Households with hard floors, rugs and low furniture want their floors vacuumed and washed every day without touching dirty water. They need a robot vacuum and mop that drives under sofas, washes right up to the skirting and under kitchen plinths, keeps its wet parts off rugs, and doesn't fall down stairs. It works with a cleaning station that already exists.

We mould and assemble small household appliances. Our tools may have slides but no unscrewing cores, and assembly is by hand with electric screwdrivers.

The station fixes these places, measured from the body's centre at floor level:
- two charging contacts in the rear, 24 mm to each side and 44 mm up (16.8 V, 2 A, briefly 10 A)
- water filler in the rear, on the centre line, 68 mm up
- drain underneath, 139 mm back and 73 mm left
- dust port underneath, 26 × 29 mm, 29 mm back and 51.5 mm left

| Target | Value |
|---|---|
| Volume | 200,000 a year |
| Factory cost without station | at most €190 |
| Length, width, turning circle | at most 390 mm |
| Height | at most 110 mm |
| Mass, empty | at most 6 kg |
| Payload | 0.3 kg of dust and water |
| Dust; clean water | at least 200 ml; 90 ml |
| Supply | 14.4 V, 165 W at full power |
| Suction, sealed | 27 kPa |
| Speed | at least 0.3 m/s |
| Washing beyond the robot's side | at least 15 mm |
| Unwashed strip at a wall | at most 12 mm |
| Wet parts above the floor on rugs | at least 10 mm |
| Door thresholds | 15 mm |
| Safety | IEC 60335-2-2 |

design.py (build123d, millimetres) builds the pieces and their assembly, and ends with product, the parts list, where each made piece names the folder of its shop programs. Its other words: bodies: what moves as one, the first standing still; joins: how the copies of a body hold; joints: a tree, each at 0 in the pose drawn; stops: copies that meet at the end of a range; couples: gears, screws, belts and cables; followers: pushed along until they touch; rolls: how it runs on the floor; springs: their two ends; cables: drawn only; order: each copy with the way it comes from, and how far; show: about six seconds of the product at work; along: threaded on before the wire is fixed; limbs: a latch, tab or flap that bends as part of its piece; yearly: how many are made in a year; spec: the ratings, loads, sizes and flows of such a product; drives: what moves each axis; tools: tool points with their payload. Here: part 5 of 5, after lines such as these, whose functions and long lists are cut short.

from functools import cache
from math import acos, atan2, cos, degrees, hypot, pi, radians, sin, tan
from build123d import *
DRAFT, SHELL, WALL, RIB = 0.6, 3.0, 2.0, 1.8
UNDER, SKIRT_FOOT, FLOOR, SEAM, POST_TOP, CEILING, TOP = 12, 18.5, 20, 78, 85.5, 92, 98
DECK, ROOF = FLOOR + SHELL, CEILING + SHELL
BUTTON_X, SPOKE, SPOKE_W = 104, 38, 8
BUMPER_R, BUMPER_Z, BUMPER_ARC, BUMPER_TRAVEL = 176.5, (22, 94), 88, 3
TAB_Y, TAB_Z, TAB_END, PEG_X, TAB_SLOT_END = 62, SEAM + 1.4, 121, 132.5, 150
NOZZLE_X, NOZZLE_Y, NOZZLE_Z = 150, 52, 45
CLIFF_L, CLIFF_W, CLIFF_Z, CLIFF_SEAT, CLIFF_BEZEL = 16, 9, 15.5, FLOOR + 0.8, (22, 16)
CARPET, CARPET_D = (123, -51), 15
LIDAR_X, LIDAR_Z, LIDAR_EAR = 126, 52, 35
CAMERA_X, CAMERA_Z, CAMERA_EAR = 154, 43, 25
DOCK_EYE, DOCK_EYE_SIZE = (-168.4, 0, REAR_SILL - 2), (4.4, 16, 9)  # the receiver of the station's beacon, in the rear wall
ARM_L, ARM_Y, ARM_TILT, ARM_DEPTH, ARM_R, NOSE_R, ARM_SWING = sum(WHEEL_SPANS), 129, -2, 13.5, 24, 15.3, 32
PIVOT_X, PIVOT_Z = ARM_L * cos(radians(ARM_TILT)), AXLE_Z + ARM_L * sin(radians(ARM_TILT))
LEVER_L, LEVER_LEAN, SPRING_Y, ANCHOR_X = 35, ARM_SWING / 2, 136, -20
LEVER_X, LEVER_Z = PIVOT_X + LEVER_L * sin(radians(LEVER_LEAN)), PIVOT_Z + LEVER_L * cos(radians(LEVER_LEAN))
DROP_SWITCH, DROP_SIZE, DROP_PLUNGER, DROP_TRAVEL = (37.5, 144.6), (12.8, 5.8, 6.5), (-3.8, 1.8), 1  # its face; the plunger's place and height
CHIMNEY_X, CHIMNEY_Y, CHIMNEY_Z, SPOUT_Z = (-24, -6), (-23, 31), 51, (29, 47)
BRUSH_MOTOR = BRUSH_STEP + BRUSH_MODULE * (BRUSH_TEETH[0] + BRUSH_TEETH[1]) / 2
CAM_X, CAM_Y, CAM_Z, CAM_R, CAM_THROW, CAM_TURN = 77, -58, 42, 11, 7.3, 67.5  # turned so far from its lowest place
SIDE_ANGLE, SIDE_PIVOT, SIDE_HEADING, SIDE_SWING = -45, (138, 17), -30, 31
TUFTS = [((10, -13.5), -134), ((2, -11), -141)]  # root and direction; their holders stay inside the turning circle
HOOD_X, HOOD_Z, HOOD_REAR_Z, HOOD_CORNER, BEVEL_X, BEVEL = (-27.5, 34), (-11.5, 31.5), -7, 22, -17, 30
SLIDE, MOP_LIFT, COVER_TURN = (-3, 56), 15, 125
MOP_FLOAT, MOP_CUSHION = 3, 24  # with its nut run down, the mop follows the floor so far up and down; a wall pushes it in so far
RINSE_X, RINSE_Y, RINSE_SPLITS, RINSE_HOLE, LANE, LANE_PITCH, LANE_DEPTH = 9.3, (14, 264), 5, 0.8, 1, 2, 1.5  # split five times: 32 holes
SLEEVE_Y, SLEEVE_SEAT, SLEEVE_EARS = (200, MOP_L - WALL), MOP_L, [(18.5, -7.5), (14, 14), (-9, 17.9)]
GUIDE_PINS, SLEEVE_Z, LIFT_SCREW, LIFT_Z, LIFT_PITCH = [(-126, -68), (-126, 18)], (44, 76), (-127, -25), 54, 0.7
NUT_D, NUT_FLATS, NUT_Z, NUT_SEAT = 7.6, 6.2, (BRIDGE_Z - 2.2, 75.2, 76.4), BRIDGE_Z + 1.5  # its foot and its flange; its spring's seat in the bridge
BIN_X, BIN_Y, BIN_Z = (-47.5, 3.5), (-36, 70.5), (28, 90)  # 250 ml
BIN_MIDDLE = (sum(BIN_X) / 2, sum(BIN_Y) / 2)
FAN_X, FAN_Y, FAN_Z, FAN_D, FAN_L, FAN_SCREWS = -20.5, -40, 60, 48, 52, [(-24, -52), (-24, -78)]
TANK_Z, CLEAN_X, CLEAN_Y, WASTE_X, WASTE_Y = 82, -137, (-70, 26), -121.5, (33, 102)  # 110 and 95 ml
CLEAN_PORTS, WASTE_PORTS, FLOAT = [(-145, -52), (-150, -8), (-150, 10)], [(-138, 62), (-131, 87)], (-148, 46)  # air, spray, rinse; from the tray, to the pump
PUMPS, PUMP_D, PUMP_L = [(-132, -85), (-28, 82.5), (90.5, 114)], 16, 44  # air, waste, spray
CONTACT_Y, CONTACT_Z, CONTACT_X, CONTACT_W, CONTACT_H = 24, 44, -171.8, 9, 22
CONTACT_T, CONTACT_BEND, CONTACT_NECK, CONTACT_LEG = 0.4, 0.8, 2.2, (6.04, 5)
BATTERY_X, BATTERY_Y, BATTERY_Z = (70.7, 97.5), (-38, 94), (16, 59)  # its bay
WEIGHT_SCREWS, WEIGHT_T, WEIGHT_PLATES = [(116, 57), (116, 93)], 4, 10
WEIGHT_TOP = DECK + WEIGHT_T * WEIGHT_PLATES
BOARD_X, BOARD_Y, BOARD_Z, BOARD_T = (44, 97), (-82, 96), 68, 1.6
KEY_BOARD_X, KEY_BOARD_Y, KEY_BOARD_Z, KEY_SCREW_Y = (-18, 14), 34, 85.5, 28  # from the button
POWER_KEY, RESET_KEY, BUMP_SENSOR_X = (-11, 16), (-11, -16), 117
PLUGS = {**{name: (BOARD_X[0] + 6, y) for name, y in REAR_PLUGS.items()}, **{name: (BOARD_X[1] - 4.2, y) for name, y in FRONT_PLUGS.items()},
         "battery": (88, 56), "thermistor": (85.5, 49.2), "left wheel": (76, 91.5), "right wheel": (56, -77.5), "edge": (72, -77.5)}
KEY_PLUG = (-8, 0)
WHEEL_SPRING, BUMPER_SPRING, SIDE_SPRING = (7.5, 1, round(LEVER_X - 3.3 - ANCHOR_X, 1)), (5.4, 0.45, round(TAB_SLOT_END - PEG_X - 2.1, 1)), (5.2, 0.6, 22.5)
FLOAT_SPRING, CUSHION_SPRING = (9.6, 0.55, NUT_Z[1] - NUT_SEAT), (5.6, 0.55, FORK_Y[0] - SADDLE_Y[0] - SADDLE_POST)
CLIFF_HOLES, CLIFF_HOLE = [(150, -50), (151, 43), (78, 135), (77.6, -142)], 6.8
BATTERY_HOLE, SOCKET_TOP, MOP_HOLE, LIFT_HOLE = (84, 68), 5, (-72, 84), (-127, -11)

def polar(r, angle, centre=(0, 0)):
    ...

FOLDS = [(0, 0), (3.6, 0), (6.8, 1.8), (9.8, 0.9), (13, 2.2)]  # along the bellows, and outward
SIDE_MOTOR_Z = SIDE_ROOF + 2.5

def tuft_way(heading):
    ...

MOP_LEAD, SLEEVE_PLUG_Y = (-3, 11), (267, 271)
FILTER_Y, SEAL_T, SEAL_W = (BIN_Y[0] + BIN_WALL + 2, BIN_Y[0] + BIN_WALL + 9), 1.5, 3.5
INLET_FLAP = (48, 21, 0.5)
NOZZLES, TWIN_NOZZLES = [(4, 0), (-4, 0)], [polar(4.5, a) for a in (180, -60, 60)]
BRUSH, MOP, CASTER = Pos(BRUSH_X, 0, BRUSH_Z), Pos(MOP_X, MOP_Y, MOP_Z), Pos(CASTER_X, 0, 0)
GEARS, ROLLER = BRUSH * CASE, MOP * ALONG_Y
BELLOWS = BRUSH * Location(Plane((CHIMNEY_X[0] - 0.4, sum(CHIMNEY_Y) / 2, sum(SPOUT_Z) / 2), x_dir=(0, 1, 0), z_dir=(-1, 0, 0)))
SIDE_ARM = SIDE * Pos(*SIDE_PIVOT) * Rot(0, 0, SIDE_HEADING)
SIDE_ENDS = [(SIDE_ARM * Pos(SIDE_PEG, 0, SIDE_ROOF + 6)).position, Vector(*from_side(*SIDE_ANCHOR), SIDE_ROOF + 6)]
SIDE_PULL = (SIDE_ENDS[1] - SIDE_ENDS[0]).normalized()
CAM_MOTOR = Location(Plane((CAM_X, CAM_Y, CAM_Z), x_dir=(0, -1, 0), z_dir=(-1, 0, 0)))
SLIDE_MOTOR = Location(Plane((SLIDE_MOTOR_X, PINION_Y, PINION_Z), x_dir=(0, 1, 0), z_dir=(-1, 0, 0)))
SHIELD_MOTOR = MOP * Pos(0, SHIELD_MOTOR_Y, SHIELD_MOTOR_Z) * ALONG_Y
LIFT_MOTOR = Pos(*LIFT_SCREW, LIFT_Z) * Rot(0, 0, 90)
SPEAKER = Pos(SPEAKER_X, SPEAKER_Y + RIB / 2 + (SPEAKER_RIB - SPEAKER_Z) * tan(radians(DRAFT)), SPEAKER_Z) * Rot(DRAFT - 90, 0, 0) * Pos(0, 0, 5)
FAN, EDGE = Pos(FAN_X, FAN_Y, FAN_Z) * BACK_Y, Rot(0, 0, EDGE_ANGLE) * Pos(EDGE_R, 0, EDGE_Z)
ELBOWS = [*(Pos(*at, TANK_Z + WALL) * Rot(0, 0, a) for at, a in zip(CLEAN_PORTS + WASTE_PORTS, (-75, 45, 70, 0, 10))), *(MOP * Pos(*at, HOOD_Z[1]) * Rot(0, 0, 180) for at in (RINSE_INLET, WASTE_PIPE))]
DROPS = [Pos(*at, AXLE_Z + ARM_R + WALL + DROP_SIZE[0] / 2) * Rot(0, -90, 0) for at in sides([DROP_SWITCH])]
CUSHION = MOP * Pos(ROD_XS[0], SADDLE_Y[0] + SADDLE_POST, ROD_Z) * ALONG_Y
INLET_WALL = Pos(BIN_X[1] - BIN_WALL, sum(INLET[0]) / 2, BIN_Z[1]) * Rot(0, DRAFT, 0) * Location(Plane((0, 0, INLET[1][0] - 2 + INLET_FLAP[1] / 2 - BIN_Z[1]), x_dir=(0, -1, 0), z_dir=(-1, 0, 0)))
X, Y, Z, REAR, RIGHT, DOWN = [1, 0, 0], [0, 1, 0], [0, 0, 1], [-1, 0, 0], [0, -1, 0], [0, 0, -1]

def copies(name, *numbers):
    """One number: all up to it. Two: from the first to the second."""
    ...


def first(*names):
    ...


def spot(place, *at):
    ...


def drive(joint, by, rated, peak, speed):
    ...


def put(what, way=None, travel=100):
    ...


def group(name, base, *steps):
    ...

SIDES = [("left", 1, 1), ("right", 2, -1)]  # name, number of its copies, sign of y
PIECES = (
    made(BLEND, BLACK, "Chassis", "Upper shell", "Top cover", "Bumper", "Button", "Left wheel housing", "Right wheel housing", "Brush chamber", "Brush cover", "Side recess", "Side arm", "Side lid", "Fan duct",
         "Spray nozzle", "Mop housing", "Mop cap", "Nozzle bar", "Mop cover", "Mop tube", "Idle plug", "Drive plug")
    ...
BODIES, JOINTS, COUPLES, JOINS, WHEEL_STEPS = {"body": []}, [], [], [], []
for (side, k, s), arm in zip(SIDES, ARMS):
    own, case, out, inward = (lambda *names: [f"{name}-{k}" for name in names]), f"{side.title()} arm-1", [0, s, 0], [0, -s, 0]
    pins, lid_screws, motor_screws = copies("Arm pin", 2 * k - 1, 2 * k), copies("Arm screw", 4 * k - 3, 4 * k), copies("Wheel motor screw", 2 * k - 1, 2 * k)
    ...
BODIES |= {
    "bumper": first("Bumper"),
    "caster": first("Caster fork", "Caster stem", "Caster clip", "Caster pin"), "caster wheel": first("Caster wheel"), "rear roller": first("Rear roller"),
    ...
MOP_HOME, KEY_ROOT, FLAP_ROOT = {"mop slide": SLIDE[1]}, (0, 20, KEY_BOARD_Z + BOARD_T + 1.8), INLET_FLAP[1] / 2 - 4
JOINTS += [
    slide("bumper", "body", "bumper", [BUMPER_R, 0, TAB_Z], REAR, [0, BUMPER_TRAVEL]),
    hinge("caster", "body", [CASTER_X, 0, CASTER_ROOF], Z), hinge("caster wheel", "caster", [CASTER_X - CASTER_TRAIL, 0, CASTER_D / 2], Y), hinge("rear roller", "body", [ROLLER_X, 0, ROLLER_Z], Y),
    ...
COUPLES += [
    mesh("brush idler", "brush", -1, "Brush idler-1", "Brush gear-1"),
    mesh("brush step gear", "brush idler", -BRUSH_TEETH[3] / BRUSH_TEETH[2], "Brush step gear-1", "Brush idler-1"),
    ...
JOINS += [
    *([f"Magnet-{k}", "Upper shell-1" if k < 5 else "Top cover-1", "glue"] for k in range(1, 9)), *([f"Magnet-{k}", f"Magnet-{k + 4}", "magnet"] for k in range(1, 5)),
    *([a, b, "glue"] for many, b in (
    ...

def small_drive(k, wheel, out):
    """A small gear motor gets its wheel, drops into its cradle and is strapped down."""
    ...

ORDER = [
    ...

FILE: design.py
    # tanks and pumps
    group("clean lid", "Clean tank lid-1", put(copies("Dip tube", 2), DOWN, 20), put(first("Elbow", "Spray valve", "Rinse valve", "Vent patch"), Z, 20)),
    group("clean tank", "Clean tank-1", put("Fill valve-1", REAR, 20), put("@clean lid", Z, 70)),
    group("waste lid", "Waste tank lid-1", put("Float switch-1", DOWN, 20), put(copies("Elbow", 2, 3), Z, 20)),
    group("waste tank", "Waste tank-1", put("Drain valve-1", DOWN, 20), put("@waste lid", Z, 40)),
    put("@clean tank", Z), put("@waste tank", Z), put(copies("Floor screw", 3, 6), DOWN, 40), put(copies("Pump cradle", 3), Z), put(first("Air pump", "Waste pump", "Spray pump"), Z),
    # caster
    group("caster", "Caster fork-1", put("Caster stem-1", Z, 30), put("Caster wheel-1", DOWN, 40), put("Caster pin-1", RIGHT, 50)),
    put("@caster", DOWN, 60), put("Caster clip-1", REAR, 12),
    # brush chamber and wheels
    *small_drive(1, "Lift cam-1", REAR),
    group("idler", "Brush idler-1", put("Gear bush-1", Y, 10)), group("step gear", "Brush step gear-1", put("Gear bush-2", RIGHT, 10), put("Gear bush-3", Y, 10)),
    group("gear case", "Gear case-1", put(first("Drive bearing inner", "Drive bearing outer"), Y, 30), put(first("Brush motor", "Brush rotor"), RIGHT, 30), put(copies("Brush motor screw", 2), Y, 30),
          put(copies("Brush gear pin", 2), Y, 30), *(put(gear, Y, 30) for gear in ("Brush gear-1", "@idler", "@step gear", "Brush pinion-1", "Gear lid-1")), put(copies("Gear lid screw", 3), Y, 30)),
    group("brush chamber", "Brush chamber-1", {"put": ["@gear case"], "path": [[0, 1.2, 0], [0, 0, 70]]}, put(copies("Gear case screw", 2), Z, 50), put("Bellows-1", REAR, 30)),
    put("@brush chamber", Z), *WHEEL_STEPS,
    # side brush drive
    group("side motor", "Side lid-1", put(first("Side motor", "Side motor shaft"), Z, 30), put(copies("Side motor screw", 2), DOWN, 30), put("Side pinion-1", DOWN, 20)),
    group("side arm", "Side arm-1", put("Side spindle-1", Z, 40), put("Side idler-2", Z, 20), put("Side idler-1", Z, 20), put("@side motor", Z, 30), put("Side lid screw-1", Z, 30)),
    put("@side arm", DOWN), put("Side recess-1", DOWN, 40), put(copies("Recess screw", 2), DOWN, 30), put("Side spring-1", Z, 50),
    # fan
    put("Silencer-1", Z, 60),
    group("fan", first("Fan", "Impeller"), put("Fan boot-1", Y, 60)), group("fan duct", "Fan duct-1", put("@fan", Y, 70)),
    put("@fan duct", Z), put(copies("Floor screw", 2), DOWN, 40),
    # weights, sensors, windows and the main board
    *(put(plate_name, Z) for plate_name in copies("Weight plate", WEIGHT_PLATES)), put(first("Vision module", "Camera", "Edge sensor"), Z), put(first("Lidar", "Lidar head"), Z),
    put([*copies("Module screw", 6), *copies("Sensor screw", 2)], Z),
    group("fascia", "Fascia-1", put("Camera window-1", X, 20), put(copies("Spray nozzle", 2), X, 30)),
    put("Speaker-1", Y, 30), put("@fascia", X, 40), put(first("Lidar window", "Edge window"), Z, 60), put("Main board-1", Z, 50), put(copies("Board screw", 5), Z, 50),
    # bumper and upper shell
    group("bumper", "Bumper-1", put(copies("Bumper spring", 2), Z, 30)), put("@bumper", Z),
    group("upper shell", "Upper shell-1", put(copies("Magnet", 4), Z, 20), put(copies("Charging contact", 2), REAR, 20), put(["Button-1", *copies("Bumper sensor", 2)], DOWN), put("Key board-1", DOWN),
          put([*copies("Key board screw", 2), *copies("Sensor screw", 3, 4)], DOWN)),
    put("@upper shell", Z), put(copies("Shell screw", 8), Z, 30),
    # from below: battery and covers
    put("Battery-1", DOWN, 70), group("bottom cover", "Bottom cover-1", put("Battery pad-1", Z, 20)),
    group("rear roller", "Rear roller-1", put("Roller pin-1", RIGHT, 40)), group("rear cover", "Rear cover-1", put("@rear roller", Z, 20)),
    put("@bottom cover", DOWN, 40), put("@rear cover", DOWN, 40), put([*copies("Cover screw", 7), *copies("Short cover screw", 3)], DOWN, 30),
    # what the owner takes out to clean
    group("brush plug", "Brush stub-1", put("Brush plug-1", Y, 20)),
    group("brush", "Brush core-1", put("Brush strips-1", Y, 160), put("@brush plug", RIGHT, 20), put(first("Idle bearing inner", "Idle bearing outer"), RIGHT, 20),
          put("Bearing holder-1", RIGHT, 20)),
    {"put": ["@brush"], "path": [[0, -4.7, 0], [0, 0, -50]]},
    group("brush cover", "Brush cover-1", put(copies("Guide wheel", 3), Z, 20), put("Brush lip-1", DOWN, 20)), put("@brush cover", DOWN, 40),
    put("Side hub-1", DOWN, 50), group("side head", "Side head-1", *(put(f"Tuft-{k}", tuft_way(heading), 12) for k, (_, heading) in enumerate(TUFTS, 1))), put("@side head", DOWN, 30), put("Side brush screw-1", DOWN, 30),
    group("roller", "Mop tube-1", put("Drive plug-1", Y, 110), put("Drive bush-1", Y, 20), put("Mop pile-1", RIGHT, 265), put("Idle plug-1", RIGHT, 20), put("Idle bush-1", RIGHT, 20)), put("@roller", RIGHT, 290),
    group("mop cap", "Mop cap-1", put("Cap button-1", RIGHT, 10)), put("@mop cap", RIGHT, 30),
    group("bin lid", "Bin lid-1", put("Bin seal-1", DOWN, 10)),
    group("bin", "Bin-1", put("Bin flap-1", DOWN, 10), put("Flap spring-1", DOWN, 10), put(copies("Flap screw", 2), DOWN, 20), {"put": ["Inlet flap-1"], "path": [[-6, 0, 0], [0, 0, 45]]},
          put("Filter-1", Z, 70), put("@bin lid", Z, 20)), put("@bin", Z),
    group("lid", "Top cover-1", put(copies("Magnet", 5, 8), DOWN, 10)), put("@lid", Z, 20)]

# Electrics. Every lead ends in a keyed plug on the main board (XT30 15 A; JST VH 10 A, XH 3 A, PH 2 A, GH 1 A).
#   14.4 V, 11.4 A at full suction with the mop: battery (its own protection board) -> socket -> "battery" -> 15 A fuse -> plane; "thermistor" -> controller
#   charging: the station is the current and voltage source, and gives 2 A, or briefly 10 A while the pack is cool and low:
#       two contacts -> "charge" -> 12 A fuse -> two transistors back to back, with a shunt between them that the controller reads -> plane
#   5 V, 3 A: TPS5430, fed through one diode from the plane and one from the station, so that a flat robot wakes on the station;
#       enabled by the power switch on the key board ("keys") -> "lidar", "edge", "vision" (which feeds the camera through "camera"), and the amplifier -> "speaker"
#   3.3 V, 0.8 A: AMS1117 -> controller, inertial sensor, encoders, four "cliff", two "bumper", "carpet", "dock", "float", start and reset keys
#   DRV8870 bridges: "brush" (3.3 A limit, VH), "mop" (3 A, XH); the controller reads their shunts, and stops and reverses a jammed motor within 0.3 s
#   DRV8871 bridges: "left wheel", "right wheel" (1.25 A limit, with encoder and "drop" switch), "lift" (0.6 A), "cam", "slide", "cover" (0.3 A);
#       the last four find their zero on a stop, where the encoder falls silent
#   AO3400A switches with diodes: "side brush" (with a shunt), "air pump", "waste pump", "spray pump" (0.2 A each)
#   "fan": 6.9 A from the plane to its own driver, with speed input and output
# Plugs of one series and pin count have their supply on the same pins: GH 3 the 3.3 V sensors, GH 4 "lidar" and "edge", GH 5 the small gear motors, GH 6 "keys", GH 7 "vision",
#   PH 2 pumps and side brush, PH 4 "dock", PH 7 wheels, VH 2 "brush", VH 3 "charge" (on its outer pins), VH 4 "fan", SH 4 the programmer
# The signal cores of sensors and encoders run with their supply pair, and are not drawn
# The leads of the keys and the bumper sensors have loops, so that they are plugged in with the upper shell held 80 above its place.
# The mop's two hoses and its leads hang in bows that are long enough for the whole of its lift and slide.
# Water. The air pump presses on the clean tank in pulses of 10 kPa, which meter the rinse; the spray valve stays shut until the spray pump draws on it.
#   The waste pump draws air from the waste tank, and so lifts the tray's water into it, past no valve; the station flushes the tank. The hoses are listed among the cables
PLUS, MINUS = "#b3261e rubber", "black rubber"
SIGNAL, RETURN, POWER, HOSE, THIN_TWIN, TWIN = (1.2, MINUS), (1.8, MINUS), (1.8, PLUS), (3.2, "#dfe3e6 rubber"), (0.9, PLUS, MINUS), (1.3, PLUS, MINUS)
SOCKET_H, PIN_PITCH = {"GH": 4.2, "PH": 6, "XH": 7, "VH": 11, "XT": 10.7}, {"GH": 1.25, "PH": 2, "XH": 2.5, "VH": 3.96}


def end(place, at, way, body="body"):
    """Where a lead leaves a part, and which way."""
    return body, spot(place, *at), [round(v, 3) for v in ((place * Pos(*way)).position - place.position).normalized()]


def plug(name, kind="GH", x=0, y=0):
    return end(Pos(*PLUGS[name], BOARD_Z + BOARD_T), (x, y, SOCKET_H[kind]), Z)


def pair(name, kind, pins, row=Y):
    """The first two pins of a plug: the place between them, and the step from there to the second."""
    step = Vector(*row) * (PIN_PITCH[kind] / 2)
    return *plug(name, kind, step.X * (2 - pins), step.Y * (2 - pins)), step


def pump_lead(k, angle):
    return end(Pos(*PUMPS[k], DECK + WALL) * Rot(0, 0, angle), (PUMP_D / 2, 0, 24), (1, 0, 2))


def pump_port(k, at):
    return end(Pos(*PUMPS[k], DECK + WALL), (*at, PUMP_L + 5), Z)


def barb(k):
    return end(ELBOWS[k - 1], (9, 0, 4.5), X, "carriage" if k > 5 else "body")


HERE, TWO = Pos(0, 0, 0), [(1, 0.7), (2, -0.7)]
ENDS = {
    "rinse hose": (HOSE, barb(3), barb(6)), "tray hose": (HOSE, barb(7), barb(4)), "waste hose": (HOSE, pump_port(1, NOZZLES[1]), barb(5)),
    "air hose": (HOSE, pump_port(0, NOZZLES[1]), barb(1)), "spray hose": (HOSE, barb(2), pump_port(2, TWIN_NOZZLES[0])),
    **{f"{side} jet hose": (HOSE, pump_port(2, TWIN_NOZZLES[3 - k]), end(HERE, (NOZZLE_X - 9, s * NOZZLE_Y, NOZZLE_Z), REAR)) for side, k, s in SIDES},
    "mop": (TWIN, pair("mop", "XH", 2), end(MOP, (MOP_LEAD[0], SLEEVE_Y[0] + WALL + 62, MOP_LEAD[1]), Y, "carriage")),
    "cover": (THIN_TWIN, pair("cover", "GH", 5), end(SHIELD_MOTOR, (0, -4.5, -26), (1, -1, 0), "carriage")),
    "slide": (THIN_TWIN, pair("slide", "GH", 5), end(SLIDE_MOTOR, (0, -4.5, -26), (-2, -1, 0), "bridge")),
    "lift": (THIN_TWIN, pair("lift", "GH", 5), end(LIFT_MOTOR, (0, 0, -28), DOWN)),
    **{f"battery {name}": ((2.1, finish), plug("battery", "XT", x), end(Pos(*BATTERY_HOLE, BATTERY_Z[1]), (x, 2, SOCKET_TOP), Z)) for name, finish, x in (("plus", PLUS, -2.5), ("minus", MINUS, 2.5))},
    "thermistor": (SIGNAL, plug("thermistor"), end(Pos(*BATTERY_HOLE, BATTERY_Z[1]), (0, -2, SOCKET_TOP), Z)),
    **{f"charge {name}": (size, plug("charge", "VH", 0, PIN_PITCH["VH"] * s), end(HERE, (CONTACT_X + CONTACT_LEG[1] - 0.5, s * CONTACT_Y, CONTACT_Z + CONTACT_H / 2), Z)) for name, size, s in (("plus", POWER, 1), ("minus", RETURN, -1))},
    **{f"fan {name}": (size, plug("fan", "VH", 0, y), end(FAN, (*polar(15, a), FAN_L - 3), (*polar(1, a), 0))) for name, size, y, a in (("plus", POWER, -6, 0), ("minus", RETURN, -2, 15), ("speed", SIGNAL, 4, 30))},
    "brush": (TWIN, pair("brush", "VH", 2), end(GEARS, (BRUSH_MOTOR + 11, 0, -38), (1, 0, -1), "brush chamber")),
    "cam": (THIN_TWIN, pair("cam", "GH", 5), end(CAM_MOTOR, (0, 4.5, -26), Y)),
    "side brush": (THIN_TWIN, pair("side brush", "PH", 2), end(SIDE_ARM, (-10, 0, SIDE_MOTOR_Z + 32), REAR, "side arm")),
    **{f"{side} wheel": (TWIN, pair(f"{side} wheel", "PH", 7, X), end(HERE, (PIVOT_X, s * (ARM_Y - 32.2), PIVOT_Z + 8), Z, f"{side} arm")) for side, _, s in SIDES},
    **{f"{side} drop {k}": (SIGNAL, plug(f"{side} wheel", "PH", 6 if k == 1 else 0), end(DROPS[n - 1], (5 * k - 5, 0, DROP_SIZE[2]), Z)) for side, n, _ in SIDES for k, _ in TWO},
    **{f"{side} bumper": (THIN_TWIN, pair(f"{side} bumper", "GH", 3), end(HERE, (BUMP_SENSOR_X - 3.6, s * TAB_Y, TAB_Z), REAR)) for side, _, s in SIDES},
    **{name: (THIN_TWIN, pair(name, "GH", 3), end(HERE, (*at, CLIFF_SEAT), Z)) for name, at in zip(("front right cliff", "front left cliff", "left cliff", "right cliff"), CLIFF_HOLES)},
    **{name: (THIN_TWIN, pair(name, "PH", 2), pump_lead(k, angle)) for k, (name, angle) in enumerate((("air pump", 60), ("waste pump", 0), ("spray pump", -90)))},
    "keys": (THIN_TWIN, pair("keys", "GH", 6), end(Pos(BUTTON_X, 0, KEY_BOARD_Z), (*KEY_PLUG, -3.6), DOWN)),
    **{f"float {k}": (SIGNAL, plug("float", "GH", 0, u), end(Pos(*FLOAT, TANK_Z + WALL), (0, u * 1.5, 1), Z)) for k, u in TWO},
    **{f"speaker {k}": (SIGNAL, plug("speaker", "GH", 0, u), end(SPEAKER, (u * 4, -12, -2.3), (0, -2, -1))) for k, u in TWO},
    "carpet": (THIN_TWIN, pair("carpet", "GH", 3), end(HERE, (*CARPET, UNDER + 13), Z)),
    "dock": (THIN_TWIN, pair("dock", "PH", 4), end(Pos(*DOCK_EYE), (0, -6, DOCK_EYE_SIZE[2]), Z)),
    "lidar": (THIN_TWIN, pair("lidar", "GH", 4), end(Pos(LIDAR_X, 0, LIDAR_Z) * Rot(0, 0, -135), (21, 0, 5), X)),
    "edge": (THIN_TWIN, pair("edge", "GH", 4, X), end(EDGE, (0, 0, 20), Z)),
    "vision": (THIN_TWIN, pair("vision", "GH", 7), end(Pos(*WEIGHT_SCREWS[0], WEIGHT_TOP), (-8, -3, 2), Z)),
    "camera": (THIN_TWIN, end(Pos(*WEIGHT_SCREWS[0], WEIGHT_TOP), (8, -3, 2), Z), end(Pos(CAMERA_X, 0, CAMERA_Z), (2, 20, 9), Y))}

# The points between the ends, on the chassis unless a body is named
WAYS = {
    "rinse hose": [(-141, 48, 88), (-113, 58, 86.5), (-109, 59, 81.5), (-81, 28, 58.5, "carriage")],
    "tray hose": [(-81, 33, 59, "carriage"), (-107, 66, 81.5), (-113, 64, 87.5)],
    "waste hose": [(-37, 93, 87.5), (-40, 98, 88.5), (-104, 93, 88)],
    "air hose": [],
    "spray hose": [(-107, 47, 88), (-83, 45, 89.5), (-45, 78, 88), (26, 99, 82), (63, 104, 89.5), (80, 111, 86.5)],
    "left jet hose": [(117, 101, 89.5), (128, 87, 79), (129, 53, 65), (130, 51, 52.5)],
    "right jet hose": [(94, 100, 88), (101, 62, 72), (107, -12, 67.5)],
    "mop": [(42, 44, 86), (12, 76, 85.5), (-49, 90, 90), (-71, 79, 88), (-80, 100, 75), (-82, 112, 73), (-91, 113, 69), (-92, 100, 65), (-91, 84, 57.5, "carriage"), (-91, 83, 35, "carriage"), (-91, 73, 33.5, "carriage")],
    "cover": [(47, 67, 82), (3, 77, 82), (-37, 80, 84), (-60, 80, 87.5), (-67, 79, 82.5), (-71, 76, 78.5)],
    "slide": [(50, 55, 81.5), (38, 13, 85.5), (3, -43, 88), (-43, -41, 90.5), (-60, -35, 88.5), (-63, -49, 80.5), (-63, -50, 76.5)],
    "lift": [(55, 23, 84), (10, 69, 84.5), (-18, 75, 84.5), (-43, 75, 85.5), (-57, 60, 88.5), (-92, 37, 87), (-118, 32, 88), (-134, 8, 55), (-131, -6, 35), (-127, -9, 26), (-125, -13, 18.5)],

    "battery plus": [(83, 65, 90), (81, 72, 85.5)],
    "thermistor": [(84, 53, 81.5), (83, 60, 81), (83, 65, 75)],
    "dock": [(44, 7, 86), (10, 66, 86.5), (-3, 82, 88), (-55, 76, 90), (-113, 81, 88.5), (-144, 70, 89.5), (-161, 38, 89), (-168, 18, 81), (-169, 4, 63)],
    "battery minus": [(87, 64, 90), (84, 72, 85)],
    "charge plus": [(10, 95, 89.5), (-53, 82, 88.5), (-100, 89, 87.5), (-135, 74, 86.5), (-155, 36, 87.5), (-166, 26, 77.5)],
    "charge minus": [(2, 87, 89.5), (-49, 75, 90), (-99, 73, 87), (-134, 74, 88.5), (-162, 29, 87.5), (-167, 9, 85), (-168, -3, 80)],
    "fan plus": [(9, -89, 72)],
    "fan minus": [(9, -86, 74)],
    "fan speed": [(25, -75, 83)],
    "brush": [(48, 29, 87), (36, 31, 88.5)],
    "cam": [(109, -62, 76.5)],
    "side brush": [],
    "left wheel": [(70, 94, 84), (56, 97, 84)],
    "right wheel": [(57, -87, 85), (59, -97, 72)],
    "left bumper": [(86, 31, 83.5), (58, 35, 88.5), (51, 59, 88), (62, 81, 87), (88, 80, 84.5)],
    "right bumper": [(90, -41, 81), (62, -35, 88), (40, -46, 90), (45, -62, 90), (54, -66, 88.5), (90, -64, 83)],
    "front right cliff": [(94, -24, 78), (113, -20, 80), (139, -40, 35)],
    "front left cliff": [(115, 35, 75), (123, 40, 58.5)],
    "left cliff": [(78, 133, 52)],
    "right cliff": [(73, -96, 66.5), (76, -103, 59), (76, -117, 47)],
    "air pump": [(49, -17, 82), (38, 21, 83.5), (21, 57, 86.5), (0, 80, 86), (-48, 83, 90.5), (-54, 61, 90.5), (-81, 42, 90.5), (-105, 32, 90), (-128, 21, 85.5), (-134, -21, 74.5), (-133, -68, 60)],
    "waste pump": [(9, 69, 82.5), (-13, 81, 70)],
    "spray pump": [(106, 99, 75.5)],
    "keys": [(80, -30, 85), (64, -28, 81.5), (57, 1, 80.5), (70, 28, 81), (89, 21, 78.5), (95, 4, 76)],
    "carpet": [(106, -44, 79)],
    "lidar": [(97, -13, 83.5), (106, -22, 62)],
    "edge": [(54, -128, 78), (37, -150, 71)],
    "vision": [(98, 54, 80)],
    "camera": [],
    "float 1": [(19, 56, 90.5), (4, 76, 89.5), (-55, 72, 87), (-105, 67, 87), (-132, 68, 86.5), (-149, 59, 86.5), (-150, 52, 89.5)],
    "float 2": [(35, 17, 85), (7, 67, 83.5), (-7, 77, 80), (-55, 80, 87), (-66, 74, 87), (-123, 70, 88), (-143, 64, 89.5), (-152, 51, 90), (-151, 48, 89.5)],
    "speaker 1": [(34, 70, 83), (20, 89, 87), (8, 100, 82.5), (-18, 153, 79), (-22, 158, 77)],
    "speaker 2": [(39, -21, 85), (42, 33, 85), (9, 82, 87), (-19, 89, 82.5), (-23, 155, 80), (-29, 160, 79)],
    "left drop 1": [(69, 109, 83.5), (37, 135, 77), (21, 133, 85.5)],
    "left drop 2": [(47, 133, 77.5), (36, 133, 80.5), (25, 134, 79)],
    "right drop 1": [(65, -84, 84.5), (38, -135, 76), (25, -132, 81.5)],
    "right drop 2": [(76, -100, 78.5), (43, -132, 80), (26, -136, 80)],
}


def cores(name):
    """One cable, or the two cores of a twin lead side by side."""
    (d, *finishes), (start, a, out, *step), (body, b, back) = ENDS[name]
    points, holders = [Vector(*p[:3]) for p in (a, *WAYS[name], b)], [start, *(p[3] if len(p) > 3 else "body" for p in WAYS[name]), body]
    runs = [q - p for p, q in zip(points, points[1:])]
    ways = [Vector(*out), *((u * (v.length / u.length) + v * (u.length / v.length)).normalized() for u, v in zip(runs, runs[1:])), -Vector(*back)]
    across = [ways[-1].cross(Vector(*(X if abs(back[2]) > 0.9 else Z))).normalized() * (0.52 * d)]
    for way, last in zip(ways[-2::-1], ways[::-1]):
        across.insert(0, across[0] - (way + last) * (across[0].dot(way) / (1 + way.dot(last))))
    if step:
        across = [*step, *(n * (1 if across[0].dot(step[0]) > 0 else -1) for n in across[1:])]
    shifts, rounded = ([0] if len(finishes) == 1 else [-1, 1]), lambda vector: [round(v, 3) for v in vector]
    return [{"d": d, "finish": finish, "through": [[holder, rounded(p + n * shift), rounded(way)] for holder, p, n, way in zip(holders, points, across, ways)]} for finish, shift in zip(finishes, shifts)]


product = {
    "name": "Robot vacuum with a sliding roller mop",
    "yearly": 200000,
    "pieces": PIECES,
    "bodies": BODIES,
    "joins": JOINS,
    "joints": JOINTS,
    "couples": COUPLES,
    "followers": [{"joint": "brush lift", "between": ["Brush chamber-1", "Lift cam-1"], "toward": -1},
                  *({"joint": f"{side} drop switch", "between": [f"Drop plunger-{k}", f"{side.title()} arm-1"], "toward": -1} for side, k, _ in SIDES)],
    "stops": [*({"joint": f"{side} suspension", "at": at, "between": [f"{side.title()} arm-1", f"{side.title()} wheel housing-1"]} for side, _, _ in SIDES for at in (0, ARM_SWING)),
              *({"joint": "side arm", "at": at, "between": first("Side lid", "Chassis")} for at in (0, SIDE_SWING)),
              *({"joint": "lift cam", "at": at - CAM_TURN, "between": first("Lift cam", "Chassis")} for at in (0, 180)),
              *({"joint": "mop cushion", "at": at, "between": first("Slide rack", "Saddle")} for at in (0, MOP_CUSHION)),
              {"joint": "mop float", "at": 0, "between": first("Bridge", "Nut clip")}, {"joint": "mop float", "at": 2 * MOP_FLOAT, "between": first("Bridge", "Lift nut")},
              {"joint": "bumper", "at": 0, "between": first("Bumper", "Upper shell")}, {"joint": "bumper", "at": BUMPER_TRAVEL, "between": first("Bumper", "Chassis")}],
    "springs": [*({"copy": f"Wheel spring-{k}", "from": ["body", [ANCHOR_X, s * SPRING_Y, LEVER_Z]], "to": [f"{side} arm", [ANCHOR_X + WHEEL_SPRING[2], s * SPRING_Y, LEVER_Z]]} for side, k, s in SIDES),
                *({"copy": f"Bumper spring-{k}", "from": ["body", [PEG_X + 2.1, s * TAB_Y, TAB_Z]], "to": ["bumper", [TAB_SLOT_END, s * TAB_Y, TAB_Z]]} for _, k, s in SIDES),
                {"copy": "Bellows-1", "from": ["brush chamber", spot(BELLOWS, 0, 0, 0)], "to": ["body", spot(BELLOWS, 0, 0, FOLDS[-1][0])]},  # a soft duct whose lip lies on the bin
                {"copy": "Float spring-1", "from": ["bridge", [*LIFT_SCREW, NUT_SEAT]], "to": ["lift nut", [*LIFT_SCREW, NUT_Z[1]]]},
                {"copy": "Cushion spring-1", "from": ["carriage", spot(CUSHION, 0, 0, 0)], "to": ["rack", spot(CUSHION, 0, 0, CUSHION_SPRING[2])]},
                {"copy": "Side spring-1", "from": ["side arm", list(SIDE_ENDS[0] + SIDE_PULL * 1.5)], "to": ["body", list(SIDE_ENDS[0] + SIDE_PULL * (1.5 + SIDE_SPRING[2]))]}],
    "limbs": [{"name": "start key", "of": "Button-1", "box": [[-SPOKE - 2, -SPOKE, KEY_ROOT[2]], [SPOKE, SPOKE, TOP + 1]], "at": [BUTTON_X, *KEY_ROOT[1:]], "axis": X, "range": [0, 1.5]},  # its last third presses the switch in
              {"name": "inlet flap", "of": "Inlet flap-1", "box": [[-INLET_FLAP[0], -INLET_FLAP[1], -1], [INLET_FLAP[0], FLAP_ROOT, 1]], "at": spot(INLET_WALL, 0, FLAP_ROOT, INLET_FLAP[2] / 2), "axis": Y, "range": [0, 70]}],
    "cables": [core for name in ENDS for core in cores(name)],
    "rolls": {"along": X, "wheels": [["left wheel", "Tyre-1"], ["right wheel", "Tyre-2"], ["caster wheel", "Caster wheel-1"]]},
    "drives": [*(drive(f"{side} wheel", [f"Wheel motor-{k}", f"Wheel rotor-{k}"], 0.42, 1, 590) for side, k, _ in SIDES),
               drive("brush", first("Brush motor", "Brush rotor"), 0.1, 0.25, 8000), drive("side brush", first("Side motor", "Side motor shaft"), 0.04, 0.12, 1200),
               drive("lift cam", first("Small gear motor", "Small motor shaft"), 0.1, 0.2, 300), drive("mop slide", ["Small gear motor-2", "Small motor shaft-2"], 11, 22, 42),
               drive("mop cover", ["Small gear motor-3", "Small motor shaft-3"], 0.15, 0.3, 180), drive("mop lift", first("Lift motor", "Lift screw"), 30, 70, 10),
               drive("mop", first("Mop motor", "Mop motor shaft"), 0.4, 1.2, 1440), drive("fan", first("Fan", "Impeller"), 0.009, 0.015, 540000), drive("lidar", first("Lidar", "Lidar head"), 0.001, 0.003, 2160)],
    "tools": [{"on": "Bin-1", "at": [*BIN_MIDDLE, sum(BIN_Z) / 2], "payload_kg": 0.3}],  # the dust, and the water of both tanks
    "order": ORDER,
    "show": [{"move": {"roll": 240, "brush": 1080, "side brush": 720, "mop": 540, "fan": 1800, "lidar": 720}, "seconds": 2, "steady": True},
             {"move": {"mop slide": SLIDE[1], "side arm": SIDE_SWING, "side brush": 1080, "mop": 720, "lidar": 1080}, "seconds": 1},
             {"move": {"mop lift": MOP_LIFT}, "seconds": 0.8},
             {"move": {"mop cover": COVER_TURN, "roll": 340, "brush": 1620, "fan": 2700, "lidar": 1440}, "seconds": 1.2},
             {"move": {"lift cam": 180 - CAM_TURN, "bumper": BUMPER_TRAVEL, "side arm": 0}, "seconds": 1}],
    "spec": {"grams": 5450, "size": [351, None, 98], "volts": 14.4, "watts": 165, "flows": [
        {"of": "air", "bar": 0.27, "in": spot(BRUSH, sum(CHIMNEY_X) / 2, sum(CHIMNEY_Y) / 2, 20), "out": [FAN_X, FILTER_Y[1] + 3, FAN_Z], "open": {"inlet flap": 70}, "bore": 12},
        {"of": "water", "bar": 0.1, "in": spot(ELBOWS[5], 0, 0, 3), "out": spot(MOP, RINSE_X, RINSE_Y[0] + 5, HOOD_Z[1] - WALL - SHELL + 0.5), "bore": 0.8}]},
}
